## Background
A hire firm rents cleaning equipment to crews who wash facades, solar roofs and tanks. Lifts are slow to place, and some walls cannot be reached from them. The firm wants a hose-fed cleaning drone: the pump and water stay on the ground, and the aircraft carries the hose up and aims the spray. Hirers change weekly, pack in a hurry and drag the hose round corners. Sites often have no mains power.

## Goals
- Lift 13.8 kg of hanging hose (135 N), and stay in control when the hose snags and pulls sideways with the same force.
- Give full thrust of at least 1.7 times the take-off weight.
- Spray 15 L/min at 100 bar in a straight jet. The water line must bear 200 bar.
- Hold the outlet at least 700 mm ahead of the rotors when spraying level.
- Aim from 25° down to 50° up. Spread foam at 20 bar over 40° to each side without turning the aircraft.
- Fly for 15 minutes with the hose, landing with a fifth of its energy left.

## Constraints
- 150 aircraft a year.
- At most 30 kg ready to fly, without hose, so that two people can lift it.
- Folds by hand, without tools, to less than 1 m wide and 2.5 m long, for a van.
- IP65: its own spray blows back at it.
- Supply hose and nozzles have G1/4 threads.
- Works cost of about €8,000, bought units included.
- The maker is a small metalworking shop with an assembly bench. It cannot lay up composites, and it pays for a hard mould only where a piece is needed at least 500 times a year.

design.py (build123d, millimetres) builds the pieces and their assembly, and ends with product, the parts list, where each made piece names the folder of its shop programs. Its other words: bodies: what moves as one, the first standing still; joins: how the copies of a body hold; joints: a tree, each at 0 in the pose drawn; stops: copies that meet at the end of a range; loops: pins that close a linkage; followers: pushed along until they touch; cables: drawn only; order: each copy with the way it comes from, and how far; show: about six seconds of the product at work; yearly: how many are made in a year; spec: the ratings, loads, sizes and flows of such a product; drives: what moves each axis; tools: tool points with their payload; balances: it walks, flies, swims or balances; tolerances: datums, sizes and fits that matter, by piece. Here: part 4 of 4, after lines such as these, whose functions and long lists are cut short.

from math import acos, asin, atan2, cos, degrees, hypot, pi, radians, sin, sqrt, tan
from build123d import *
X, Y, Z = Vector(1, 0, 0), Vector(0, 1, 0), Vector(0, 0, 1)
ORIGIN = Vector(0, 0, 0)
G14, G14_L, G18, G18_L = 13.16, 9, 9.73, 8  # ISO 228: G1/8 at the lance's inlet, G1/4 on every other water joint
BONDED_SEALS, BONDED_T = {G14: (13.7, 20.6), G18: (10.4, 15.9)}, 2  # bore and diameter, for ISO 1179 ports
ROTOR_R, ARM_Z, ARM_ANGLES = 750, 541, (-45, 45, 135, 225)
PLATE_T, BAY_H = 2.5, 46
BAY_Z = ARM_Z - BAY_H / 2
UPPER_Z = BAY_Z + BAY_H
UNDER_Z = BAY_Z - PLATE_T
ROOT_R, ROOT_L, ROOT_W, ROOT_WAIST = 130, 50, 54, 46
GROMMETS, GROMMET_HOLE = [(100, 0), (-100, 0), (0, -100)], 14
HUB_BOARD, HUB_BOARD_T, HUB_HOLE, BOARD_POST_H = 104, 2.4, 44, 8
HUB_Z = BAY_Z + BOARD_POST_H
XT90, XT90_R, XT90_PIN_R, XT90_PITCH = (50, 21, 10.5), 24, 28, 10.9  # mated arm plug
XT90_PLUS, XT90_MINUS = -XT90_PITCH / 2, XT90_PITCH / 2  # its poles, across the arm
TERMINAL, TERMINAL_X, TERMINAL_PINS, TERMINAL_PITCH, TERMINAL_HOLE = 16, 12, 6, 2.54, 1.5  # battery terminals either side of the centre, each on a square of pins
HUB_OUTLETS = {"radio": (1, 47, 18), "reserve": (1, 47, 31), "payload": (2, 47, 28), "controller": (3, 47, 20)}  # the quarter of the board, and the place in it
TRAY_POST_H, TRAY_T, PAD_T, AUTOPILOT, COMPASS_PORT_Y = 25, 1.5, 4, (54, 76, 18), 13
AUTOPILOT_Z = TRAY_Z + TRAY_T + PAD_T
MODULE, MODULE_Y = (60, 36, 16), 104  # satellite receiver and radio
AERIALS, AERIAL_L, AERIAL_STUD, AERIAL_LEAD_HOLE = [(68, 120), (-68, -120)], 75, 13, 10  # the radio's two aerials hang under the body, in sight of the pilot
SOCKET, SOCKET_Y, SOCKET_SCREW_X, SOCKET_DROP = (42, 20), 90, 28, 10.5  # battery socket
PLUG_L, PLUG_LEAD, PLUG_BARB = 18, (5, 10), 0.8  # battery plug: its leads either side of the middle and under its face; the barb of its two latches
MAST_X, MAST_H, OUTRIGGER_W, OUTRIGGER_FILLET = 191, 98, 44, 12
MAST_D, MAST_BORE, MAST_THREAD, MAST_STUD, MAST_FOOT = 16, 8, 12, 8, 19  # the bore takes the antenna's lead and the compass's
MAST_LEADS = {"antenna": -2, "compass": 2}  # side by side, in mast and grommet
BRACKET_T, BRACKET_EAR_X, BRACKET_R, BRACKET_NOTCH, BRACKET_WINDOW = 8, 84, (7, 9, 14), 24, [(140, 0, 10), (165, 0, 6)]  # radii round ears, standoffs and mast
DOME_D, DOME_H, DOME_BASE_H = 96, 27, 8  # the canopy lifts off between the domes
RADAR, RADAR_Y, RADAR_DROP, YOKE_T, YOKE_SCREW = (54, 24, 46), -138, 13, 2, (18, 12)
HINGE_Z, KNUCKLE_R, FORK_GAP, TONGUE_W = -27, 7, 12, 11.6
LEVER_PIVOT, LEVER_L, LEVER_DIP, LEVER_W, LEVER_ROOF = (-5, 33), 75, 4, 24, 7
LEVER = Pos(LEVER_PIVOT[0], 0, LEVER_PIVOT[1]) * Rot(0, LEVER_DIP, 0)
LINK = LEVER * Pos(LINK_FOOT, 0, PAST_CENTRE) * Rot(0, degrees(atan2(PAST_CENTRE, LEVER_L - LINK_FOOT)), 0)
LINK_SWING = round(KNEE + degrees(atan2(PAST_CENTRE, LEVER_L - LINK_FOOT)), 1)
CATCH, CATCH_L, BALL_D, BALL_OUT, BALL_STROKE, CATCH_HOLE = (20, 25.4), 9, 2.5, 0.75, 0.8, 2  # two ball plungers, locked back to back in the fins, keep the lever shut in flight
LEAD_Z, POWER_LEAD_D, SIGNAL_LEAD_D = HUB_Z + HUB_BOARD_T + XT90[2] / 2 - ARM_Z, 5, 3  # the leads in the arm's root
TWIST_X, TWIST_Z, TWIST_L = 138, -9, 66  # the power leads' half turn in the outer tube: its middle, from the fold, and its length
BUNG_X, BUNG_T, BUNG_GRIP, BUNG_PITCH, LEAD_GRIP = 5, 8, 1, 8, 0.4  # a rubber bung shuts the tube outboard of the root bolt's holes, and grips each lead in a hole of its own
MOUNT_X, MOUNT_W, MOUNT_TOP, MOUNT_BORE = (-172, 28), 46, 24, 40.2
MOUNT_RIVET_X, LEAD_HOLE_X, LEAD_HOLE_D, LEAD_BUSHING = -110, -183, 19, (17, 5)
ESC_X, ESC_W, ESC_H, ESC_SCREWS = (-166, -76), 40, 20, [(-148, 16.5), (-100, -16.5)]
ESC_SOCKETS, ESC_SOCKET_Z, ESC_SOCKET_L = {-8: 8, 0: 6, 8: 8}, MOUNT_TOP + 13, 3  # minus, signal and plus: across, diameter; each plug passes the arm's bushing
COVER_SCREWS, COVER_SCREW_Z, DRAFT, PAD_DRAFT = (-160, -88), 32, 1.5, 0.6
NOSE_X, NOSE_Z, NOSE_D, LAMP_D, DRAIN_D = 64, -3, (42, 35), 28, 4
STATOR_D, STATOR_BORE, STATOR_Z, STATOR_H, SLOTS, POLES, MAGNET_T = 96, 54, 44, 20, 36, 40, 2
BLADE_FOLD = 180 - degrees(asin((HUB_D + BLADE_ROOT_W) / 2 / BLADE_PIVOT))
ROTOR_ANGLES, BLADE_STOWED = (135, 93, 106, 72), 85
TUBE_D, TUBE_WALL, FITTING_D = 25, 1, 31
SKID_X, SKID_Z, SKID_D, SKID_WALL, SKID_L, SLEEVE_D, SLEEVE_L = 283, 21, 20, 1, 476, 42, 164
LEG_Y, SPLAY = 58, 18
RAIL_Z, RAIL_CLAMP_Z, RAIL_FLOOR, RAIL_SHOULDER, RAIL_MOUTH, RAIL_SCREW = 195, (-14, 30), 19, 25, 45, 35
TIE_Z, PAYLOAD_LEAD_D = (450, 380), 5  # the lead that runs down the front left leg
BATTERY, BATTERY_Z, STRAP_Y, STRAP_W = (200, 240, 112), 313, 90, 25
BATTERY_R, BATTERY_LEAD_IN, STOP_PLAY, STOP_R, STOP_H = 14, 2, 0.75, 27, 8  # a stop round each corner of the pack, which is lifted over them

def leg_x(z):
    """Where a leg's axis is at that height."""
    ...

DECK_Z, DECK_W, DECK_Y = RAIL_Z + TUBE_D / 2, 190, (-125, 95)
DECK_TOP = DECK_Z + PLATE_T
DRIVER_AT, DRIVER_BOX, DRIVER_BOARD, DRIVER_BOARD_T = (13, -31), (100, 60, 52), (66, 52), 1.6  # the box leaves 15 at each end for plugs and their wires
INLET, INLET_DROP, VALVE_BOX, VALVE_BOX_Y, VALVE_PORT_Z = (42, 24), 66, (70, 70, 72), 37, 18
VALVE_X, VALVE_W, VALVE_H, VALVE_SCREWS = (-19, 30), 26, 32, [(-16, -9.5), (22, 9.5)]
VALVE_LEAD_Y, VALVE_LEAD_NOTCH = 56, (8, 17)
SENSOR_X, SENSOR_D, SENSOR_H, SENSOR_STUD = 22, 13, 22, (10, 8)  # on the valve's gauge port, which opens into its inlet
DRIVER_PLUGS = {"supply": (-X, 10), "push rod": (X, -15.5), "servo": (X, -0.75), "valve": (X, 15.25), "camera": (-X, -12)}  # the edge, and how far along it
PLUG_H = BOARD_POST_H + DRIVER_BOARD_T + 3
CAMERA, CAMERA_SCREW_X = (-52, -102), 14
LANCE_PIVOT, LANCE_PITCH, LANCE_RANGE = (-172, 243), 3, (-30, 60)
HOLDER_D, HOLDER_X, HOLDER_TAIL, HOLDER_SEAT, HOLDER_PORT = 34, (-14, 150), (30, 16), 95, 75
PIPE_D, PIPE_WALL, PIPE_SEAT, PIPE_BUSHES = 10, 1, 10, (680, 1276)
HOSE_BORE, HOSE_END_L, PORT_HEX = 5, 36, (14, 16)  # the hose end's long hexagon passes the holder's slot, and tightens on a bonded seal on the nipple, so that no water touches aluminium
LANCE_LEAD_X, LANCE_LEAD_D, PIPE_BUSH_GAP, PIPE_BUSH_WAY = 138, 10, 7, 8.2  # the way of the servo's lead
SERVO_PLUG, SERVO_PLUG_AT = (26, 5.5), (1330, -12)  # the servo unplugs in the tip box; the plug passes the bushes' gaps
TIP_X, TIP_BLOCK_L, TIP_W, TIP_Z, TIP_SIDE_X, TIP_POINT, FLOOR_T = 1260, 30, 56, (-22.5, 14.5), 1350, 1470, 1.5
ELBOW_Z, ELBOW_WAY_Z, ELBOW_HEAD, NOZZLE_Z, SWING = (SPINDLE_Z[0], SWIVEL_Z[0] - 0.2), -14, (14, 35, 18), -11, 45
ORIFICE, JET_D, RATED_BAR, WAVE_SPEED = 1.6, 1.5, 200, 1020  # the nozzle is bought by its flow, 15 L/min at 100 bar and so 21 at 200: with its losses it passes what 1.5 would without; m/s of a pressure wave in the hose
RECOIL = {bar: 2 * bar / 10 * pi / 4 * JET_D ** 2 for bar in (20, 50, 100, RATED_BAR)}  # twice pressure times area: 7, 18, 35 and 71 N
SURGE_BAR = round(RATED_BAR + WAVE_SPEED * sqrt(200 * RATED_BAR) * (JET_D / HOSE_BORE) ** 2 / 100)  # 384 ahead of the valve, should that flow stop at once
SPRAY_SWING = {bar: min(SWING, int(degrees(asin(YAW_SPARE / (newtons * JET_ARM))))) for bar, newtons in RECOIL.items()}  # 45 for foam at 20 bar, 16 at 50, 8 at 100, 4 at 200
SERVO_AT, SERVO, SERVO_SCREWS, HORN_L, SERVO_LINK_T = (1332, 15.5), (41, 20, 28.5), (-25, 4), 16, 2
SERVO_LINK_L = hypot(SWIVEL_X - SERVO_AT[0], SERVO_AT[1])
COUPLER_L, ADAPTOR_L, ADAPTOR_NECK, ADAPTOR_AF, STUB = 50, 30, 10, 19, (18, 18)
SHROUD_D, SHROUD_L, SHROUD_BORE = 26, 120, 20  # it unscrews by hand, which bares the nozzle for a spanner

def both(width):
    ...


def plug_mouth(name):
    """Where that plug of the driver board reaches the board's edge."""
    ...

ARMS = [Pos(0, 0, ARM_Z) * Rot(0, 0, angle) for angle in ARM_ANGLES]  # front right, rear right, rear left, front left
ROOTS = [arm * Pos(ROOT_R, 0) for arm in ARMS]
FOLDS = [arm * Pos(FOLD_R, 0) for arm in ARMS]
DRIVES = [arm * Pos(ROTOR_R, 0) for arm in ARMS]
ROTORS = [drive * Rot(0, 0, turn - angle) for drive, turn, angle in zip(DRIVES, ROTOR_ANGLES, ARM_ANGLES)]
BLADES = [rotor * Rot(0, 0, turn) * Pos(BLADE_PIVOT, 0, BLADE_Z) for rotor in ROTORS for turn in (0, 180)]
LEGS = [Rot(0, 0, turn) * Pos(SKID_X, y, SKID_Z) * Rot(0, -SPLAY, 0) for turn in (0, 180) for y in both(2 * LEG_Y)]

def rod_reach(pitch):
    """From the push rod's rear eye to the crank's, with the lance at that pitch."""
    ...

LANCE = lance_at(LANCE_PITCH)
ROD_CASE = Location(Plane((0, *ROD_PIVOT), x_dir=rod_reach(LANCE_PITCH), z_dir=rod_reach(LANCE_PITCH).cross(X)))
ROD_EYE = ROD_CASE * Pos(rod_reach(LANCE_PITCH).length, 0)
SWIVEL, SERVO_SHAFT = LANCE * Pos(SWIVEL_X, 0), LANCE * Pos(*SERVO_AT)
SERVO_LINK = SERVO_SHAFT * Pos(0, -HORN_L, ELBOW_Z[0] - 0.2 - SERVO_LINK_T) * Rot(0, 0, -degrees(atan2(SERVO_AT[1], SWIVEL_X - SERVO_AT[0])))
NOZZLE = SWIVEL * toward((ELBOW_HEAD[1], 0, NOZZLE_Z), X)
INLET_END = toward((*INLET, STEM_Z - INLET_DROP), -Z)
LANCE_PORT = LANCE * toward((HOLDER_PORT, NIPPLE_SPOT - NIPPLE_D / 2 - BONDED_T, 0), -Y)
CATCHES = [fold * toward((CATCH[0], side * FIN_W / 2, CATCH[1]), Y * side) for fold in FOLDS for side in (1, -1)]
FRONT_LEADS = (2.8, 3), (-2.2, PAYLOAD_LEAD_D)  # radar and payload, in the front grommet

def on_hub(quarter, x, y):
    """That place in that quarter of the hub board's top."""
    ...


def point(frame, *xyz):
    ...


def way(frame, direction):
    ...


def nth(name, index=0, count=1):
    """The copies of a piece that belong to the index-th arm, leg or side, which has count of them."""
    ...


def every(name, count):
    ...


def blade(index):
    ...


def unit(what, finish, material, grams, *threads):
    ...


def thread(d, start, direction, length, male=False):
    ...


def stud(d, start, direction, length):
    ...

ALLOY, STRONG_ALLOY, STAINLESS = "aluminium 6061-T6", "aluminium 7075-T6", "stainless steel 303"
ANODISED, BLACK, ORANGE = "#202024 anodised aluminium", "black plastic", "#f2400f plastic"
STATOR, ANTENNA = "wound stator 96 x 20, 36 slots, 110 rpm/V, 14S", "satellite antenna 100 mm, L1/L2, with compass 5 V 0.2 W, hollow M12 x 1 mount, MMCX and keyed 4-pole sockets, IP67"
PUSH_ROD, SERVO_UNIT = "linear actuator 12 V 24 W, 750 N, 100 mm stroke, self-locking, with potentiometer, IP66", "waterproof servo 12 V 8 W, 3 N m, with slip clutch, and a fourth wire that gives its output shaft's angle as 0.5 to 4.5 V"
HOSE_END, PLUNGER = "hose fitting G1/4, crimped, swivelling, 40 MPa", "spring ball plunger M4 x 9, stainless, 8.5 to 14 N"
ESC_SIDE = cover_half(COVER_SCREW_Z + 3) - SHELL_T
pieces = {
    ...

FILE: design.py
    "Radio aerial": unit("sleeve dipole 2.4 GHz, M8 stud, with coaxial lead, IP67", BLACK, "ASA", 14, stud(8, ORIGIN, Z, AERIAL_STUD)),
    "Antenna base": unit(ANTENNA, BLACK, "ASA", 60, thread(MAST_THREAD, ORIGIN, Z, DOME_BASE_H)),
    "Antenna dome": unit(ANTENNA, "white plastic", "ASA", 30),
    "Radar": unit("distance radar 77 GHz 5 V 2 W, IP67", "#4a504e plastic", "PC", 75, *[thread(3, X * side * RADAR[0] / 2, X * -side, 8) for side in (1, -1)]),
    "Camera": unit("pilot's camera 12 V 2 W on a tilt mount, IP67", BLACK, "PC", 110, *[thread(3, X * side * CAMERA_SCREW_X, -Z, 8) for side in (1, -1)]),
    "Speed controller": unit("field-oriented speed controller 14S 80 A, 200 A peak, supply limited to 75 A, with 12 V lamp output and keyed sockets, potted, IP67", "#30343c paint", ALLOY, 120,
                             *[thread(3, (x, side * ESC_SIDE, COVER_SCREW_Z), Y * -side, 8) for x in COVER_SCREWS for side in (1, -1)]),
    "Lamp": unit("navigation lamp LED 12 V 1 W, sealed", "#d8d8dc plastic", "PC", 8),
    "Stator core": unit(STATOR, "steel", "electrical steel M270-35A", 400),
    "Stator winding": unit(STATOR, "copper", "copper", 210),
    "Magnets": unit("rotor magnet ring 101 x 97 x 20, 40 poles, neodymium", "nickel", "sintered steel", 84),
    "Push rod case": unit(PUSH_ROD, BLACK, ALLOY, 300),
    "Push rod": unit(PUSH_ROD, "aluminium", ALLOY, 70),
    "Servo": unit(SERVO_UNIT, "#24262e paint", ALLOY, 58, *[thread(3, (x, 0, TIP_Z[1]), -Z, 8) for x in SERVO_SCREWS]),
    "Servo horn": unit(SERVO_UNIT, "aluminium", ALLOY, 4, thread(3, (0, -HORN_L, ELBOW_Z[0]), Z, 3.5)),
    "Servo plug": unit("sealed in-line connector pair, 4 poles, 3 A, keyed", BLACK, "PA6", 2),
    "Valve": unit("solenoid valve 12 V 8 W, G1/4, 40 MPa, normally shut, damped to close in 1 s, with gauge port, IP65", "brass", "brass CW617N", 380, thread(G14, ORIGIN, Z, G14_L + 1.5),
                  thread(G14, (VALVE_X[0], 0, VALVE_PORT_Z), X, G14_L + 1), thread(SENSOR_STUD[0], (SENSOR_X, 0, VALVE_H), -Z, SENSOR_STUD[1] + 1.5), *[thread(3, at, Z, 7) for at in VALVE_SCREWS]),
    "Pressure sensor": unit("pressure transducer 5 V, 40 MPa, M10 x 1, IP67", "stainless steel", STAINLESS, 20, stud(SENSOR_STUD[0], ORIGIN, -Z, SENSOR_STUD[1])),
    "Inlet coupling": unit("quick coupling G1/4, plug and socket, 40 MPa", "stainless steel", STAINLESS, 45, thread(G14, ORIGIN, Z, G14_L + 1), thread(G14, Z * 34, -Z, G14_L + 1)),  # both couplings are drawn mated, as one piece
    "Supply hose end": unit(HOSE_END, "stainless steel", STAINLESS, 30, stud(G14, ORIGIN, -Z, G14_L)),
    "Loop hose end": unit(HOSE_END, "stainless steel", STAINLESS, 25, stud(G14, ORIGIN, -Z, G14_L)),
    "Lance hose end": unit("hose fitting G1/8, long hexagon, crimped, swivelling, 40 MPa", "stainless steel", STAINLESS, 32, stud(G18, ORIGIN, -Z, G18_L)),
    "Port seal": unit("bonded seal G1/8, stainless with NBR lip, 60 MPa", "stainless steel", "stainless steel 316", 1.5),
    "Stem seal": unit("bonded seal G1/4, stainless with NBR lip, 60 MPa", "stainless steel", "stainless steel 316", 2.5),
    "Bend guard": unit("hose bend guard 11", "black rubber", "rubber EPDM", 2),
    "Nozzle coupler": unit("quick coupling G1/4 with red sleeve, 25 MPa", "#a8322c paint", "brass CW617N", 50, stud(G14, ORIGIN, -Z, G14_L), thread(G14, Z * COUPLER_L, -Z, G14_L + 1)),
    "Nozzle": unit(f"jet nozzle R1/4, 0 degrees, 15 L/min at 100 bar, orifice about {ORIFICE}", "stainless steel", "stainless steel 420", 18, stud(G14, ORIGIN, -Z, G14_L)),
}
for name, threads in {
    "Antenna mast": [stud(MAST_THREAD, ORIGIN, -Z, MAST_FOOT), stud(MAST_THREAD, Z * MAST_H, Z, MAST_STUD)],
    "Inlet stem": [stud(G14, ORIGIN, Z, BONDED_T + G14_L), stud(G14, Z * -INLET_DROP, -Z, G14_L)],
    "Nozzle adaptor": [stud(STUB[0], Z * ADAPTOR_L, Z, STUB[1])], "Nozzle shroud": [thread(STUB[0], ORIGIN, Z, STUB[1])],
}.items():
    pieces[name]["threads"] = threads

bodies = {
    "frame": ["Lower plate-1"],
    "lance": ["Lance holder-1", *every("Lance crank", 2), "Crank dowel-1", "Lance bush-1", "Lance lead bushing-1", "Crank pin-1", "Crank washer-1", "Crank nut-1", "Port seal-1", "Lance hose end-1", "Lance tube-1", "Pipe nipple-1", "Water pipe-1",
              *every("Pipe bush", 2), "Tip block-1", "Tip roof-1", "Tip floor-1", *every("Tip post", 4), *every("Roof screw", 10), *every("Floor screw", 6), "Swivel body-1", "Servo-1", "Servo plug-1"],
    "rod case": ["Push rod case-1"],
    "rod": ["Push rod-1"],
    "nozzle": ["Nozzle elbow-1", "Swivel spindle-1", *every("Swivel seal", 2), *every("Back-up ring", 2), "Spindle plug-1", "Spindle clip-1", "Link screw-2", "Nozzle coupler-1", "Nozzle adaptor-1", "Nozzle-1", "Nozzle shroud-1"],
    "horn": ["Servo horn-1", "Link screw-1"],
    "servo link": ["Servo link-1"],
}


def hinge(name, on, moves, frame, axis, **more):
    return {"name": name, "type": "hinge", "on": on, "moves": moves, "at": point(frame, 0, 0, 0), "axis": way(frame, axis), **more}


def pin_loop(first, second, frame, axis):
    return {"between": [first, second], "at": point(frame, 0, 0, 0), "axis": way(frame, axis)}


def stowed(i, turns=0):
    """Before an arm is folded, its hub is turned across it and both blades are laid along it, either side of the latch."""
    return {f"rotor {i + 1}": (ARM_ANGLES[i] + 90 - ROTOR_ANGLES[i]) % 360 - 360 * turns * (-1) ** i, f"blade {2 * i + 1}": BLADE_STOWED, f"blade {2 * i + 2}": -BLADE_STOWED}


ROD_TRAVEL = [round(rod_reach(pitch).length - rod_reach(LANCE_PITCH).length, 1) for pitch in LANCE_RANGE]
joints = [
    hinge("lance pitch", "frame", "lance", LANCE, -Y),
    hinge("push rod swing", "frame", "rod case", ROD_CASE, Y),
    {"name": "push rod", "type": "slide", "on": "rod case", "moves": "rod", "at": point(ROD_EYE, 0, 0, 0), "axis": way(ROD_CASE, X), "range": ROD_TRAVEL},
    hinge("nozzle servo", "lance", "horn", SERVO_SHAFT, Z, range=[-SWING, SWING]),
    hinge("servo link", "horn", "servo link", SERVO_LINK, Z),
    hinge("nozzle swing", "lance", "nozzle", SWIVEL, Z),
]
loops = [pin_loop("rod", "lance", ROD_EYE, Y), pin_loop("servo link", "nozzle", SERVO_LINK * Pos(SERVO_LINK_L, 0), Z)]
drives = [
    {"joint": "push rod", "by": ["Push rod case-1", "Push rod-1"], "rated": 750, "peak": 1000, "speed": 12, "brake": True},
    {"joint": "nozzle servo", "by": ["Servo-1", "Servo horn-1"], "rated": 1.5, "peak": 3, "speed": 60},
]
stops, followers = [], []
# Screws without a lock nut take thread locker, but for those of canopy, covers and guards; it is listed only where the joint turns
joins = [
    ["Damping pad-1", "Controller tray-1", "glue"], ["Flight controller-1", "Damping pad-1", "glue"], ["Satellite receiver-1", "Upper plate-1", "glue"], ["Radio-1", "Upper plate-1", "glue"],
    ["Canopy gasket-1", "Lower plate-1", "glue"], ["Socket gasket-1", "Lower plate-1", "glue"], ["Driver gasket-1", "Deck-1", "glue"], ["Bend guard-1", "Supply hose end-1", "glue"], ["Lance lead bushing-1", "Lance holder-1", "glue"],
    ["Battery plug-1", "Battery socket-1", "snap"], ["Payload converter-1", "Hub board-1", "solder"], ["Servo plug-1", "Tip roof-1", "glue"],
    *[[f"{part}-{n}", f"Antenna mast-{n}", "glue"] for n in (1, 2) for part in ("Mast nut", "Antenna base")],  # thread locker, so that the compasses keep their heading
    *[[sleeve, "Upper plate-1", "glue"] for sleeve in every("Aerial lead bushing", 2)],
    *[[wall, "Lower plate-1", "glue"] for wall in every("Side wall", 4)],  # bedded in sealant, which shuts the tabs' slots
    *[[clinch, plate, "press"] for place, plate in (("Bay", "Lower plate-1"), ("Deck", "Deck-1")) for clinch in every(f"{place} clinch nut", 8)],
    *[[plug, "Hub board-1", "solder"] for plug in every("Arm plug", 4)], *[[terminal, "Hub board-1", "press"] for terminal in every("Battery terminal", 2)],
    *[[strap, held, "tie"] for strap in every("Battery strap", 2) for held in ("Battery-1", "Battery tray-1")],
    *[[tie, "Leg-4", "tie"] for tie in every("Cable tie", 2)],
    *[[pin, plate, "press"] for pin in ("Lance bush-1", "Crank dowel-1") for plate in ("Lance holder-1", *every("Lance crank", 2))],
    ["Lance tube-1", "Lance holder-1", "glue"], ["Tip block-1", "Lance tube-1", "glue"], *[[bush, "Water pipe-1", "glue"] for bush in every("Pipe bush", 2)],
    ["Water pipe-1", "Pipe nipple-1", "solder"], ["Water pipe-1", "Swivel body-1", "solder"], ["Swivel spindle-1", "Nozzle elbow-1", "solder"],  # silver brazed by torch, before the seals go on
    ["Spindle clip-1", "Swivel spindle-1", "snap"],
    *[[male, female, "glue"] for male, female in (  # screwed in with hydraulic thread sealant
        ("Supply hose end-1", "Inlet coupling-1"), ("Inlet stem-1", "Inlet coupling-1"), ("Inlet stem-1", "Valve-1"), ("Loop hose end-1", "Valve-1"), ("Pressure sensor-1", "Valve-1"),
        ("Lance hose end-1", "Pipe nipple-1"), ("Spindle plug-1", "Swivel spindle-1"), ("Nozzle coupler-1", "Nozzle elbow-1"), ("Nozzle adaptor-1", "Nozzle coupler-1"), ("Nozzle-1", "Nozzle adaptor-1"))],
    ["Link screw-1", "Servo horn-1", "glue"], ["Link screw-2", "Nozzle elbow-1", "glue"],  # thread locker
]
for i, (fold, drive, rotor) in enumerate(zip(FOLDS, DRIVES, ROTORS)):
    n = i + 1
    own = lambda *names: [f"{name}-{n}" for name in names]
    bodies[f"arm {n}"] = [*own("Outer socket", "Outer tube", "Hinge bush", "Link dowel", "Arm lead bushing", "Motor mount", "Mount rivet", "Speed controller", "Controller cover", "Motor guard", "Lamp", "Stator carrier", "Stator core", "Stator winding", "Wave washer"),
                          *nth("Socket rivet", 2 * i + 1, 4), *nth("Socket pinch screw", 2 * i + 1), *nth("Mount pinch screw", i, 3), *nth("Controller screw", i, 2), *nth("Cover screw", i, 4),
                          *nth("Guard screw", i, 2), *nth("Guard tail screw", i, 2), *nth("Catch", i, 2), *nth("Motor screw", i, 4), *nth("Bearing outer ring", i, 2)]
    bodies[f"lever {n}"] = own("Latch lever", "Latch pin", "Latch nut")
    bodies[f"link {n}"] = own("Latch link")
    bodies[f"rotor {n}"] = [*own("Bell", "Motor shaft", "Shaft clip", "Bell spacer", "Flux ring", "Magnets", "Propeller hub", "Hub cap"), *nth("Bearing inner ring", i, 2), *nth("Hub screw", i, 4),
                            *nth("Blade washer", i, 4), *nth("Blade spring", i, 2), *nth("Blade bolt", i, 2), *nth("Blade nut", i, 2)]
    joints += [
        hinge(f"fold {n}", "frame", f"arm {n}", fold * Pos(0, 0, HINGE_Z), Y),  # 0 to 90 degrees down, once the latch is lifted
        hinge(f"latch {n}", "frame", f"lever {n}", fold * LEVER, -Y),
        hinge(f"latch link {n}", f"lever {n}", f"link {n}", fold * LEVER * Pos(LEVER_L, 0), Y, range=[-LINK_SWING, 0], after=stowed(i)),
        hinge(f"rotor {n}", f"arm {n}", f"rotor {n}", drive * Pos(0, 0, STATOR_Z), Z),
    ]
    loops.append(pin_loop(f"link {n}", f"arm {n}", fold * LINK, Y))
    drives.append({"joint": f"rotor {n}", "by": own("Stator core", "Magnets"), "rated": 5, "peak": 11, "speed": 24000})
    stops += [{"joint": f"latch link {n}", "at": at, "between": own(*pair)} for at, pair in (
        (0, ("Latch lever", "Outer socket")), (-LINK_SWING, ("Latch link", "Latch lever")), (-LINK_SWING, ("Outer socket", "Inner socket")))]
    for k in (2 * i, 2 * i + 1):
        bodies[f"blade {k + 1}"] = [blade(k), *nth("Blade bush", k)]
        joins.append([blade(k), *nth("Blade bush", k), "overmould"])
        joints.append(hinge(f"blade {k + 1}", f"rotor {n}", f"blade {k + 1}", BLADES[k], Z, range=[-round(BLADE_FOLD, 1), round(BLADE_FOLD, 1)], holds_by=[f"Blade washer-{2 * k + 2}", blade(k)]))
        bodies[f"catch {k + 1}"] = nth("Catch ball", k)
        joints.append({**hinge(f"catch {k + 1}", f"arm {n}", f"catch {k + 1}", CATCHES[k], Z, range=[-BALL_OUT, round(BALL_STROKE - BALL_OUT, 2)]), "type": "slide"})
        followers.append({"joint": f"catch {k + 1}", "between": nth("Catch ball", k) + own("Latch lever"), "toward": 1})
    joins += [
        [*own("Inner tube", "Arm root"), "glue"], [*own("Arm collar", "Inner tube"), "glue"], [*own("Inner socket", "Inner tube"), "clamp"], [*own("Outer socket", "Outer tube"), "clamp"],
        [*own("Motor mount", "Outer tube"), "clamp"], [*own("Hinge bush", "Outer socket"), "glue"], [*own("Link dowel", "Outer socket"), "press"],
        [*own("Lever dowel", "Inner socket"), "press"], [*own("Lamp", "Motor guard"), "glue"],
        [*own("Stator core", "Stator carrier"), "glue"], [*own("Motor shaft", "Bell"), "press"], [*own("Flux ring", "Bell"), "glue"], [*own("Magnets", "Flux ring"), "glue"], [*own("Shaft clip", "Motor shaft"), "snap"],
        *[[outer, f"Stator carrier-{n}", how] for outer, how in zip(nth("Bearing outer ring", i, 2), ("press", "glue"))], *[[inner, f"Motor shaft-{n}", "glue"] for inner in nth("Bearing inner ring", i, 2)],
        *[[bolt, f"Bell-{n}", "glue"] for bolt in nth("Hub screw", i, 4)],  # thread locker
        [*own("Arm bung", "Inner tube"), "press"], [*own("Arm lead bushing", "Outer tube"), "glue"], [*own("Tray clamp", "Leg"), "clamp"],
        [f"Skid sleeve-{n}", f"Skid-{i // 2 + 1}", "glue"], [f"Skid plug-{n}", f"Skid-{i // 2 + 1}", "press"],
    ]


# ---- Order of assembly
def put(names, direction=None, travel=60, frame=Location()):
    names = [names] if isinstance(names, str) else names
    return {"put": names, **({"from": way(frame, direction), "travel": travel} if direction is not None else {})}


def group(name, steps, direction, travel, frame=Location()):
    return [{"group": name, "steps": steps}, put(f"@{name}", direction, travel, frame)]


def either_side(names, direction, travel, frame=Location()):
    """The first half of the copies from one side, the second half from the other."""
    return [put(names[:len(names) // 2], direction, travel, frame), put(names[len(names) // 2:], -direction, travel, frame)]


def motor_steps(i):
    """The bell, with shaft, ring and magnets, is balanced in two planes to G6.3, by putty inside the ring's lower rim and inside the spigot.
    Its shaft slides in with retaining compound, so no force passes the balls. The clip goes in against the wave washer, and the compound cures under that preload."""
    n, at = i + 1, DRIVES[i]
    bearing = lambda k: nth("Bearing outer ring", 2 * i + k) + nth("Bearing inner ring", 2 * i + k)
    bell = [put(f"Bell-{n}"), put(f"Motor shaft-{n}", Z, 80), put(f"Flux ring-{n}", -Z, 20), put(f"Magnets-{n}", -Z, 40), put(f"Bell spacer-{n}", -Z, 70)]
    return [put(f"Stator carrier-{n}"), put(bearing(0), -Z, 20), put(f"Wave washer-{n}", Z, 20), put(bearing(1), Z, 20), put([f"Stator core-{n}", f"Stator winding-{n}"], Z, 40),
            *group(f"bell {n}", bell, Z, 70), put(f"Shaft clip-{n}", -X, 50, at)]


def arm_steps(i):
    n, at = i + 1, FOLDS[i]
    outer = [put(f"Outer socket-{n}"), put(f"Hinge bush-{n}", Y, 40, at), put(f"Outer tube-{n}", X, 70, at), put(nth("Socket pinch screw", 2 * i + 1), Y, 40, at),
             *either_side(nth("Socket rivet", 2 * i + 1, 4), Y, 20, at), put(f"Latch link-{n}", Z, 30), put(f"Link dowel-{n}", Y, 40, at),
             *[put(nth("Catch", k) + nth("Catch ball", k), Z, 15, CATCHES[k]) for k in (2 * i, 2 * i + 1)], put(f"Arm lead bushing-{n}", Z, 15),
             put(f"Motor mount-{n}", X, 120, at), put(nth("Mount pinch screw", i, 3), Y, 40, at), put(f"Mount rivet-{n}", Y, 20, at),
             put(f"Speed controller-{n}", Z, 30), put(nth("Controller screw", i, 2), Z, 40), *group(f"motor {n}", motor_steps(i), Z, 40), put(nth("Motor screw", i, 4), -Z, 60),
             put(f"Controller cover-{n}", Z, 50), *either_side(nth("Cover screw", i, 4), Y, 20, at),
             *group(f"guard {n}", [put(f"Motor guard-{n}"), put(f"Lamp-{n}", X, 30, at)], -Z, 90), *either_side(nth("Guard screw", i, 2), Y, 40, at),
             *either_side(nth("Guard tail screw", i, 2), Y, 20, at)]
    return [put(f"Inner tube-{n}"), put(f"Arm bung-{n}", -X, 60, at), put(f"Arm collar-{n}", -X, 90, at), put(f"Arm root-{n}", -X, 70, at), put(f"Root bolt-{n}", Y, 70, at), put(f"Root nut-{n}", -Y, 20, at),
            put(f"Inner socket-{n}", X, 70, at), put(nth("Socket pinch screw", 2 * i), Y, 40, at), *either_side(nth("Socket rivet", 2 * i, 4), Y, 20, at),
            *group(f"outer arm {n}", outer, X, 40, at), put(f"Hinge pin-{n}", Y, 50, at), put(f"Hinge washer-{n}", -Y, 30, at), put(f"Hinge nut-{n}", -Y, 30, at),
            put(f"Latch lever-{n}", Z, 30),  # it pushes the catches' balls in on its way down
            put([f"Lever dowel-{n}", f"Latch pin-{n}"], Y, 45, at), put(f"Latch nut-{n}", -Y, 20, at)]

def propeller_steps(i):
    """Blades are paired to 0.1 g. The propeller is built aside, and balanced on a mandrel in its pilot bore by sanding the heavy blade's tip."""
    n, washers = i + 1, nth("Blade washer", i, 4)
    blades = [step for k in (2 * i, 2 * i + 1) for step in group(f"blade {k + 1}", [put(nth("Blade bush", k)), put(blade(k), Z, 20)], Z, 50)]  # each is moulded over its bush
    steps = [put(f"Propeller hub-{n}"), put(nth("Blade spring", i, 2), Z, 30), put(washers[0::2], Z, 30), *blades, put(washers[1::2], Z, 20), put(f"Hub cap-{n}", Z, 20),
             put(nth("Blade bolt", i, 2), Z, 45), put(nth("Blade nut", i, 2), -Z, 20)]
    return [*group(f"propeller {n}", steps, Z, 50), put(nth("Hub screw", i, 4), Z, 50)]


def leg_steps(i):
    return [put(f"Leg-{i + 1}", -Z, 520, LEGS[i]), put(nth("Leg screw", i, 3)[2], Y, 45, LEGS[i]), put(nth("Leg nut", i, 3)[2], -Y, 15, LEGS[i])]


def skid_steps(side):
    legs = (2 * side, 2 * side + 1)
    steps = [put(f"Skid-{side + 1}"), *either_side(nth("Skid tee", side, 2), -Y, 220, LEGS[legs[0]]), put(nth("Tee set screw", side, 2), -Z, 15, LEGS[legs[0]]),
             *either_side(nth("Skid sleeve", side, 2), Y, 180), *either_side(nth("Skid plug", side, 2), Y, 25)]
    return [*group(f"skid {side + 1}", steps, -Z, 50, LEGS[legs[0]]), *[put(nth("Leg screw", i, 3)[:2], Y, 45, LEGS[i]) for i in legs],
            *[put(nth("Leg nut", i, 3)[:2], -Y, 15, LEGS[i]) for i in legs], put(nth("Tray pinch screw", side, 2), Y, 30, LEGS[legs[0]])]


nozzle_steps = [put("Nozzle elbow-1"), put("Swivel spindle-1", Z, 40, LANCE), put("Spindle plug-1", Z, 15, LANCE),
                *[put(seal, Z, 30, LANCE) for seal in ("Back-up ring-1", *every("Swivel seal", 2), "Back-up ring-2")]]
# Swivel body and nipple are brazed on in one jig, which clocks them. The pipe slides in without turning, with a draw cord for the servo's lead in the gaps of its bushes
pipe_steps = [put("Water pipe-1"), put("Swivel body-1", X, 30, LANCE), put("Pipe bush-2", -X, 1220, LANCE), put("Pipe bush-1", -X, 620, LANCE), put("Pipe nipple-1", -X, 30, LANCE)]
# The cranks go back on the holder that they were reamed with, each on its own side
lance_steps = [
    put("Lance holder-1"), *either_side(every("Lance crank", 2), Y, 30, LANCE), put("Lance bush-1", Y, 40, LANCE), put("Crank dowel-1", Y, 40, LANCE),
    put("Lance tube-1", X, 70, LANCE), put("Lance lead bushing-1", -Z, 15, LANCE), put("Tip block-1", X, 50, LANCE), *group("water pipe", pipe_steps, X, 1250, LANCE), put("Port seal-1", -Y, 20, LANCE), put("Lance hose end-1", -Y, 30, LANCE),
    *group("elbow", nozzle_steps, -Z, 40, LANCE), put("Spindle clip-1", X, 30, LANCE),
    put("Tip roof-1", Z, 20, LANCE), put(["Servo-1", "Servo horn-1"], -Z, 50, LANCE), put(["Servo plug-1", *every("Tip post", 4)], -Z, 50, LANCE), put(every("Roof screw", 10), Z, 20, LANCE),
    put("Servo link-1", -Z, 20, LANCE), put(every("Link screw", 2), -Z, 20, LANCE), put("Tip floor-1", -Z, 50, LANCE), put(every("Floor screw", 6), -Z, 20, LANCE),
    put("Nozzle coupler-1", X, 30, LANCE), put("Nozzle adaptor-1", X, 30, LANCE), put("Nozzle-1", X, 30, LANCE), put("Nozzle shroud-1", X, 50, LANCE),
]
deck_steps = [
    put("Deck-1"), put(every("Deck clinch nut", 8), -Z, 10), put("Driver gasket-1", Z, 10), put(every("Rail", 2), -Z, 40), put(every("Seat cheek", 2), -Z, 70), put(every("Cheek screw", 8), Z, 20), put("Camera-1", -Z, 40), put(every("Camera screw", 2), Z, 20),
    *group("valve", [put("Valve-1"), put("Pressure sensor-1", Z, 40), put("Loop hose end-1", -X, 20)], Z, 20), put(every("Valve screw", 2), -Z, 60), put("Stem seal-1", -Z, 30), put("Inlet stem-1", -Z, 80),
    put("Inlet bridge-1", -Z, 90), put(every("Bridge screw", 4), Z, 80), put(every("Driver post", 4), Z, 20), put("Driver board-1", Z, 20), put(every("Driver screw", 4), Z, 20),
    *group("driver cover", [put("Driver cover-1"), put(every("Large lead seal", 3) + every("Small lead seal", 2), -Z, 25)], Z, 70), put("Valve cover-1", Z, 80), put(every("Box screw", 4), Z, 80), *either_side(every("Rail clamp", 4), X, 40), *either_side(every("Rail screw", 4), Y, 45),
    *either_side(every("Rail nut", 4), -Y, 15),
    put(["Push rod case-1", "Push rod-1"], -Z, 90), put("Seat pin-1", X, 60), put("Seat washer-1", -X, 20), put("Seat nut-1", -X, 20),
]
top_steps = [put("Upper plate-1"), put(every("Aerial lead bushing", 2), Z, 15), put(every("Canopy post", 4), Z, 20), put(every("Post screw", 4), -Z, 20)]
tray_steps = [put("Battery tray-1"), put(every("Tray clamp", 4), Z, 30), put(every("Tray screw", 4), -Z, 20), put(every("Battery stop", 4), Z, 20), put(every("Stop screw", 8), -Z, 20)]
order = [
    put("Lower plate-1"), put(nth("Bay clinch nut", 0, 4), -Z, 10), put(nth("Bay clinch nut", 1, 4), Z, 10), put(every("Leg socket", 4), -Z, 30), put(every("Leg socket screw", 12), Z, 20),
    put(every("Mast bracket", 2), -Z, 20), put(every("Bracket ear screw", 4), Z, 20), put(every("Standoff", 8), Z, 20), put(every("Standoff screw", 4) + every("Bracket screw", 4), -Z, 30),
    put([*every("Side grommet", 2), "Front grommet-1", *every("Drain valve", 2)], Z, 15), put("Socket gasket-1", -Z, 20), put("Battery socket-1", -Z, 50), put(every("Socket screw", 2), -Z, 20), put("Radar yoke-1", -Z, 20), put(every("Yoke screw", 2), -Z, 30), put("Radar-1", -Z, 40),
    *either_side(every("Radar screw", 2), X, 20), put(every("Radio aerial", 2), -Z, 20), put(every("Aerial nut", 2), Z, 20), put("Canopy gasket-1", Z, 60),
    *[step for i in range(4) for step in group(f"arm {i + 1}", arm_steps(i), Z, 90)], put(every("Lower root screw", 16), -Z, 20),
    put(every("Hub post", 4), Z, 60), *group("hub", [put("Hub board-1"), put([*every("Arm plug", 4), *every("Battery terminal", 2), "Payload converter-1"], Z, 20)], Z, 70), put(every("Tray post", 4), Z, 60),
    put("Controller tray-1", Z, 40), put(every("Tray post screw", 4), Z, 30), put("Damping pad-1", Z, 30), put("Flight controller-1", Z, 30), put(every("Side wall", 4), Z, 60),
    *group("top", top_steps, Z, 40), put(every("Upper root screw", 16) + every("Standoff screw", 12)[4:], Z, 20), put(["Satellite receiver-1", "Radio-1"], Z, 20),
    *leg_steps(0), *leg_steps(1), *group("tray", tray_steps, -Z, 350, LEGS[0]), *group("deck", deck_steps, -Z, 250, LEGS[0]), *leg_steps(2), *leg_steps(3), *skid_steps(0), *skid_steps(1),
    *group("lance", lance_steps, -Y, 120), put("Lance pin-1", X, 60), put("Lance washer-1", -X, 20), put("Lance nut-1", -X, 20), put("Crank pin-1", X, 50), put("Crank washer-1", -X, 12), put("Crank nut-1", -X, 12),
    put("Canopy-1", Z, 120), put(every("Canopy washer", 4), Z, 10), put(every("Canopy screw", 4), Z, 20), put(every("Antenna mast", 2), Z, 30), put(every("Mast nut", 2), -Z, 20),
    *[put([f"Antenna base-{n}", f"Antenna dome-{n}"], Z, 20) for n in (1, 2)], *[step for i in range(4) for step in propeller_steps(i)],
    {"put": ["Battery-1"], "path": [[0, 0, STOP_H + 0.5], [0, 300, 0]]}, *[{"put": [strap], "in_place": "threaded"} for strap in every("Battery strap", 2)], put("Battery plug-1", -Z, 25),
    put("Inlet coupling-1", -Z, 20), put("Supply hose end-1", -Z, 20), put("Bend guard-1", -Z, 15), *[{"put": [tie], "in_place": "tied"} for tie in every("Cable tie", 2)],
]


# ---- Cables and hoses
def run(body, frame, *stations):
    """Points of a cable that lie fast on one body: each a place and a heading in that frame."""
    return [[body, point(frame, *at), way(frame, Vector(heading).normalized())] for at, heading in stations]


def fixed(*stations):
    return run("frame", Location(), *stations)


def cable(d, finish, *runs):
    return {"d": d, "finish": finish, "through": [station for part in runs for station in part]}


def down_the_arm(i, y, socket):
    """From the arm's root, under its bolt, through the bung and low over the hinge, up through the tube's wall to that socket of the speed controller. The waves are the fold's slack.
    Beyond them the power leads take half a turn round the signal lead: the controller has its plus on the side where the arm's plug has its minus."""
    arm, waves = f"arm {i + 1}", [(15 + 45 * k, 10 if k % 2 else -11) for k in range(5)]
    inboard = run("frame", ROOTS[i], *[((x, 2 * y / XT90_PITCH * BUNG_PITCH, LEAD_Z), X) for x in (-ROOT_L / 2, BUNG_X + BUNG_T)]) + run("frame", FOLDS[i], *[((-x, y, z), X) for x, z in waves[::-1]])
    outboard = run(arm, FOLDS[i], *[((x, y, z), X) for x, z in waves[:3]], ((TWIST_X, 0, TWIST_Z + y), (TWIST_L, -pi * y, 0)))
    return inboard + outboard + run(arm, DRIVES[i], ((LEAD_HOLE_X - 25, -y, LEAD_Z), X), ((LEAD_HOLE_X - 2, -y, 17), Z), ((ESC_X[0] - ESC_SOCKET_L, socket, ESC_SOCKET_Z), X))


def up_the_mast(side, name):
    """From the bay down through that side's grommet, out under the bracket and up inside the mast."""
    x, y, foot = GROMMETS[0][0], MAST_LEADS[name], BAY_Z - MAST_FOOT
    return fixed(((side * x, y, ARM_Z), -Z), ((side * x, y, UNDER_Z - BRACKET_T), -Z), ((side * (x + 15), y, UNDER_Z - BRACKET_T - 15), X * side), ((side * (MAST_X - 13), y, foot - 14), X * side),
                 ((side * MAST_X, y, foot - 1), Z), ((side * MAST_X, y, BAY_Z + MAST_H + DOME_BASE_H), Z))


def hub_outlet(name):
    return on_hub(*HUB_OUTLETS[name]).position + Z * 7


def from_driver(name):
    """From that plug of the driver board straight out through its seal."""
    edge = DRIVER_PLUGS[name][0]
    return fixed(*[(plug_mouth(name) + Vector(*DRIVER_AT, PLUG_Z) + edge * along, edge) for along in (-6, (DRIVER_BOX[0] - DRIVER_BOARD[0]) / 2 + 1)])


def backward(stations):
    return [[body, at, [-v for v in heading]] for body, at, heading in stations[::-1]]


def beside_leg(z, gap):
    return -leg_x(z), -LEG_Y - gap, z


HUB_TOP, PLUG_Z, SERVO_PLUG_Z = HUB_Z + HUB_BOARD_T, DECK_TOP + PLUG_H, TIP_Z[1] - SERVO_PLUG[1] / 2
PILOT_Z, MODULE_Z = AUTOPILOT_Z + AUTOPILOT[2] / 2, UPPER_Z + PLATE_T + MODULE[2] / 2
PILOT_X, PILOT_Y, MODULE_FACE = AUTOPILOT[0] / 2 + 3, AUTOPILOT[1] / 2 + 3, MODULE_Y - MODULE[1] / 2 - 3
RED_LEAD, BLACK_LEAD, GREY_LEAD, HOSE_D = "#b02018 rubber", "black rubber", "grey rubber", 10.5
ON_FLOOR, LEAN = HOSE_D / 2, (-sin(radians(SPLAY)), 0, -cos(radians(SPLAY)))

# Supply rails
#   51.8 V, 138 A   battery (own fuse and protection) > 2 x 6 AWG > latched anti-spark plug, the only isolator, 400 A peak > 2 x 6 AWG > 320 A terminals > hub board, laid out for 300 A
#                   > 4 x XT90, 90 A peak > 2 x 10 AWG > speed controllers. Hovering at 40 kg takes about 100 A. Each controller limits its supply to 75 A, which gives full thrust,
#                   so the pack sees its 300 A at most, for a few seconds; the motor's peak torque comes under 2,900 rpm. The hub's converters bear 100 V, and its suppressor clamps at 97
#   12 V, 8.3 A     payload converter, fused at 7 A > payload lead (two cores a pole, serial link and video) > driver board > push rod 2 A (2.7 at a start), servo 0.7 A (2 stalled),
#                   valve 0.7 A, camera 0.2 A: 5.6 A at the worst
#   5 V, 2 A        hub board, fused and clamped > controller lead (with battery voltage and serial link) > flight controller > satellite receiver, radar, compasses: 1.4 A
#   12 V, 1 A       hub board, fused > radio lead (with video) > radio 0.35 A; and the reserve 5 V converter, 0.6 A when it works
#   5 V, 2 A        reserve converter, clamped > reserve lead > the flight controller's second input, which takes over by itself
# Drives and sensors
#   rotor motors    speed controller > 3 phase leads on bullet plugs; commanded, and disarmed by radio, over each arm's signal lead; no brakes or encoders
#   lamps           speed controller's 12 V output > lamp lead
#   push rod        driver board, H-bridge with current sensing, held to 2.7 A > push rod lead, which brings back its potentiometer
#   nozzle servo    driver board, 12 V and pulses > servo lead through the lance > servo plug; held to SPRAY_SWING while the valve is open
#   nozzle angle    sensor on the servo's output shaft, behind its gears and clutch > fourth core of the servo lead > driver board, analogue input; unplugged, it reads under its range
#   valve           driver board, low-side switch with freewheel diode > valve lead; shut without power, without a reading of pressure or angle,
#                   and while the angle read is outside SPRAY_SWING
#   pressure sensor driver board, 5 V and an analogue input > three more cores and the screen of the valve lead, which go on from the valve's plug
#   camera          driver board > camera lead;  radar: flight controller > radar lead
#   compasses       flight controller > compass leads, through the masts > one in each dome, where the 100 A of hovering make under a tenth of the Earth's field
#   antennas        receiver > coaxial leads, whose MMCX plugs pass through the masts > domes;  radio > two coaxial leads > aerials under the body
cables = [
    *[cable(8, BLACK_LEAD, fixed(((x, 15 - BATTERY[1] / 2, BATTERY_Z + BATTERY[2] + 19), Y), ((x, 8, 459), (0, 1, 0.6)), ((x, SOCKET_Y - SOCKET[1], UNDER_Z - SOCKET_DROP - PLUG_LEAD[1]), Y))) for x in both(2 * PLUG_LEAD[0])],
    *[cable(8, colour, fixed(((x, SOCKET_Y - SOCKET[1] / 2, HUB_TOP + 16), -Y), ((x, 23, HUB_TOP + 16), -Y))) for x, colour in ((TERMINAL_X, RED_LEAD), (-TERMINAL_X, BLACK_LEAD))],
    *[cable(3, GREY_LEAD, fixed((hub_outlet(name), Z), ((side * x, -side * y, PILOT_Z - 14), (0, side * 0.3, 1)), ((side * PILOT_X, 0, PILOT_Z), X * -side))) for name, side, x, y in (("controller", 1, 47, 17), ("reserve", -1, 51, 12))],
    cable(3, GREY_LEAD, fixed((hub_outlet("radio"), Z), ((-40, 22, PILOT_Z + 6), (0.3, 0.5, 1)), ((-22, 50, PILOT_Z + 16), (0.5, 1, -0.2)), ((-12, MODULE_FACE, MODULE_Z), Y))),
    *[cable(4, GREY_LEAD, fixed(((12, side * PILOT_Y, PILOT_Z), Y * side), ((12, side * MODULE_FACE, MODULE_Z), Y * side))) for side in (1, -1)],
    cable(3, BLACK_LEAD, fixed(((-12, -PILOT_Y, PILOT_Z), -Y), ((-12, -58, PILOT_Z - 11), (0, -0.6, -1)), ((FRONT_LEADS[0][0], GROMMETS[2][1], UNDER_Z + 4), -Z), ((0, RADAR_Y + RADAR[1] / 2 + 8, UNDER_Z - RADAR_DROP - 14), -Y))),
    *[cable(3, BLACK_LEAD, fixed(((side * (MODULE[0] / 2 + 3), -MODULE_Y, MODULE_Z), X * side), ((side * 88, -58, MODULE_Z + 3), (side * 0.3, 1, 0))), up_the_mast(side, "antenna")) for side in (1, -1)],
    *[cable(3, BLACK_LEAD, fixed(((side * PILOT_X, COMPASS_PORT_Y, PILOT_Z), X * side), ((side * 80, 10, PILOT_Z + 4), (side, -0.2, 0))), up_the_mast(side, "compass")) for side in (1, -1)],
    cable(2.5, BLACK_LEAD, fixed(((MODULE[0] / 2 + 3, MODULE_Y, MODULE_Z), X), ((54, 110, MODULE_Z + 4), (1, 0.5, 0)), *[((*AERIALS[0], z), -Z) for z in (UPPER_Z, UNDER_Z + AERIAL_STUD)])),
    cable(2.5, BLACK_LEAD, fixed(((-MODULE[0] / 2 - 3, MODULE_Y, MODULE_Z), -X), ((-72, 62, MODULE_Z + 8), -Y), ((-72, -100, MODULE_Z + 8), -Y), *[((*AERIALS[1], z), -Z) for z in (UPPER_Z, UNDER_Z + AERIAL_STUD)])),
    cable(PAYLOAD_LEAD_D, BLACK_LEAD, fixed((hub_outlet("payload"), Z), ((-16, -67, HUB_TOP + 27), (0.2, -1, 0)), *[((FRONT_LEADS[1][0], GROMMETS[2][1], UNDER_Z + z), -Z) for z in (6, -2)], ((-40, -92, UNDER_Z - 28), (-1, 0.2, -0.1)),
                               *[(beside_leg(z, (TUBE_D + PAYLOAD_LEAD_D) / 2), LEAN) for z in TIE_Z], (beside_leg(315, 22), LEAN), ((-150, -46, 232), (1, 0.4, -0.25))), backward(from_driver("supply"))),
    cable(PAYLOAD_LEAD_D, BLACK_LEAD, from_driver("valve"), fixed(((92, 12, PLUG_Z), Y), ((96, VALVE_LEAD_Y - 17, PLUG_Z), Y), ((INLET[0] + VALVE_BOX[0] / 2 + 1, VALVE_LEAD_Y, PLUG_Z), -X), ((58, 62, PLUG_Z + 18), (-0.3, 0.2, 1)),
                                                                 ((INLET[0], INLET[1] + 20, DECK_TOP + 48), -Y))),
    cable(3, BLACK_LEAD, fixed(((INLET[0] + 8, INLET[1] + 17, DECK_TOP + 50), X), ((INLET[0] + SENSOR_X, INLET[1] + SENSOR_D / 2, DECK_TOP + VALVE_H + SENSOR_H - 4), -Y))),
    cable(3, BLACK_LEAD, from_driver("camera"), fixed(((-62, -36, DECK_Z), -Z), ((-60, -48, DECK_Z - 52), (0.1, -0.6, -1)), ((CAMERA[0], CAMERA[1] + 24, DECK_Z - 68), -Y))),
    cable(PAYLOAD_LEAD_D, BLACK_LEAD, from_driver("push rod"), fixed(((82, -64.5, PLUG_Z - 3), -Y), ((52, -124, PLUG_Z - 3), (-0.5, -1, -0.2)), ((36, -148, 175), -Z), ((26, -100, 110), (-0.1, 1, -0.3))), run("rod case", ROD_CASE, ((20, 0, -11), Z))),
    cable(3, "#c4c6c8 rubber", from_driver("servo"), fixed(((88, -56, PLUG_Z + 3), -Y), ((44, -112, PLUG_Z + 6), (-0.8, -1, 0)), ((28, -145, 185), -Z), ((12, -178, 114), (-0.3, -1, 0))),
          run("lance", LANCE, ((LANCE_LEAD_X - 20, 0, -48), (1, 0, 1.1)), ((LANCE_LEAD_X - 2.5, 0, -17.5), (0.3, 0, 1)), ((LANCE_LEAD_X + 10, 0, -PIPE_BUSH_WAY), X), ((PIPE_BUSHES[1] + 7, 0, -PIPE_BUSH_WAY), X),
              ((PIPE_BUSHES[1] + 30, SERVO_PLUG_AT[1], -2), (1, -0.1, 0.7)), ((*SERVO_PLUG_AT, SERVO_PLUG_Z), X))),
    cable(3, "#c4c6c8 rubber", run("lance", LANCE, ((SERVO_PLUG_AT[0] + SERVO_PLUG[0], SERVO_PLUG_AT[1], SERVO_PLUG_Z), X), ((SERVO_PLUG_AT[0] + SERVO_PLUG[0] + 14, 2, SERVO_PLUG_Z - 1), Y),
                                   ((SERVO_AT[0] + 10, SERVO_AT[1], SERVO_PLUG_Z - 2), -X))),
    # water, 5 mm bore: from the valve round to the lance, and from the ground pump's hose, of which the first metre is drawn
    # even a sudden stop of the 21 L/min at 20 MPa gives only SURGE_BAR, under the 40 MPa of valve, sensor, coupling, hoses and their ends
    cable(8, "#d8d2c8 rubber", fixed(((INLET[0] + VALVE_X[0] - 26, INLET[1], DECK_TOP + VALVE_PORT_Z), -X), ((-75, 0, 238), (-0.7, -1, 0.2)), ((-150, -130, 262), (-0.5, -1, 0.1)), ((-180, -220, 272), (0.1, -1, 0))),
          run("lance", LANCE, ((HOLDER_PORT + 6, -100, 10), (-0.15, 1, -0.2))), run("lance", LANCE_PORT, ((0, 0, HOSE_END_L), -Z))),
    cable(HOSE_D, "#b89a1c rubber", fixed((INLET_END.position - Z * 70, -Z), (INLET_END.position - Z * 94, -Z), ((2, 10, ON_FLOOR), (-1, -0.6, 0)), ((-18, -58, ON_FLOOR), (0.5, -1, 0)), ((70, -100, ON_FLOOR), X),
                                          ((SKID_X, -32, ON_FLOOR), X), ((455, -155, ON_FLOOR), (1, -0.6, 0)), ((1010, -496, ON_FLOOR), (1, -0.62, 0)))),
    cable(3, "grey fabric", fixed(((INLET[0] + 8, INLET[1], 146), X), ((172, INLET[1], 139), (1, 0, -0.3)), ((SKID_X - 3, INLET[1], SKID_Z + SKID_D / 2), (0.2, 0, -1)))),
    cable(3, "grey fabric", fixed(((175, LEG_Y - 6, RAIL_Z - 11), (1, -1, -1)), ((245, INLET[1], 110), (0.5, 0, -1)), ((SKID_X, INLET[1] + 6, SKID_Z + SKID_D / 2), (0.3, 0, -1)))),
]
for i, (arm, drive, (sx, sy)) in enumerate(zip(ARMS, DRIVES, ((1, -1), (1, 1), (-1, 1), (-1, -1)))):
    cables += [cable(POWER_LEAD_D, colour, run("frame", arm, ((XT90_R + XT90[0], y, LEAD_Z), X)), down_the_arm(i, y, socket))
               for y, socket, colour in ((XT90_MINUS, min(ESC_SOCKETS), BLACK_LEAD), (XT90_PLUS, max(ESC_SOCKETS), RED_LEAD))]
    cables.append(cable(SIGNAL_LEAD_D, GREY_LEAD, fixed(((sx * PILOT_X, sy * 26, PILOT_Z), X * sx), ((sx * 46, sy * 34, PILOT_Z - 11), (sx * 0.5, sy * 0.6, -0.8))), run("frame", arm, ((86, 0, LEAD_Z + 8), (1, 0, -0.8))), down_the_arm(i, 0, 0)))
    cables += [cable(3.5, BLACK_LEAD, run(f"arm {i + 1}", drive, ((ESC_X[1], y, MOUNT_TOP + 3), X), ((-52, y, MOUNT_TOP + 3), X), ((-38, y, STATOR_Z - 3.5), Z))) for y in (-7, 0, 7)]
    cables.append(cable(2.5, GREY_LEAD, run(f"arm {i + 1}", drive, ((ESC_X[1], 13, MOUNT_TOP + 4), X), ((-46, 16, MOUNT_TOP + 4), (1, 0.4, 0)), ((0, 35, MOUNT_TOP + 4), X), ((36, 8, MOUNT_TOP - 4), (0.1, -0.7, -1)), ((NOSE_X - 14, 0, NOSE_Z), X))))


def rotors_turn(turns):
    return {f"rotor {n}": 360 * turns * (-1) ** n for n in range(1, 5)}


product = {
    "name": "Hose-fed cleaning drone",
    "yearly": 150,
    "pieces": pieces, "bodies": bodies, "joins": joins, "joints": joints, "loops": loops, "stops": stops, "followers": followers, "drives": drives, "cables": cables, "order": order,
    "tolerances": {"together": [["Lance holder", "Lance crank"]]},  # the holder and its two cranks are reamed as one stack for bush and dowel, and stay a set
    "balances": True,  # it flies
    "tools": [{"on": "Inlet coupling-1", "at": point(INLET_END, 0, 0, 34), "payload_kg": 13.8}, {"on": "Nozzle shroud-1", "at": point(NOZZLE, 0, 0, COUPLER_L + ADAPTOR_L + SHROUD_L), "payload_kg": 0}],
    "show": [
        {"move": rotors_turn(2), "seconds": 1, "steady": True},
        {"move": {**rotors_turn(6), "push rod": 45, "nozzle servo": SPRAY_SWING[20]}, "seconds": 1.5, "steady": True},
        {"move": {**rotors_turn(10), "push rod": 27, "nozzle servo": -SPRAY_SWING[20]}, "seconds": 1.5, "steady": True},
        {"move": {**rotors_turn(14), "push rod": -9, "nozzle servo": SPRAY_SWING[100]}, "seconds": 1.5, "steady": True},
        {"move": {**rotors_turn(16), "push rod": 0, "nozzle servo": 0}, "seconds": 1, "steady": True},
        {"move": {joint: to for i in range(4) for joint, to in stowed(i, 16).items()}, "seconds": 1},
        {"move": {f"latch link {n}": -LINK_SWING for n in range(1, 5)}, "seconds": 1.2},
    ],
    "spec": {
        "grams": 26200, "volts": 51.8, "ip": 65,
        "mates": [["Inlet stem-1", "G1/4"], ["Nozzle adaptor-1", "G1/4"]],
        "flows": [{"of": "water", "bar": 100, "in": point(LANCE_PORT, 0, 0, HOSE_END_L - 2), "out": point(NOZZLE, 0, 0, COUPLER_L + ADAPTOR_L + STUB[1] + 2), "bore": 3}],
        "loads": [*[{"on": f"Propeller hub-{n}", "newtons": 196, "way": [0, 0, 1]} for n in range(1, 5)],  # full thrust, 20 kgf a rotor
                  {"on": "Inlet coupling-1", "newtons": 135}, {"on": "Nozzle shroud-1", "newtons": round(RECOIL[RATED_BAR]), "way": way(NOZZLE, -Z)},  # the hanging hose; the jet's recoil at 20 MPa
                  {"on": "Inlet coupling-1", "newtons": 135, "way": [1, 0, 0]},  # the hose, snagged and pulling sideways
                  {"on": "Nozzle elbow-1", "newtons": round(RECOIL[RATED_BAR] * sin(radians(SWING))), "way": [1, 0, 0]},  # for the lance's strength only: that recoil at full swing, in a test on the ground. In flight SPRAY_SWING leaves 5 N
                  {"in": "Water pipe-1", "bar": RATED_BAR}, {"in": "Inlet stem-1", "bar": SURGE_BAR}],  # ahead of the valve, with the surge of a sudden stop
    },
}
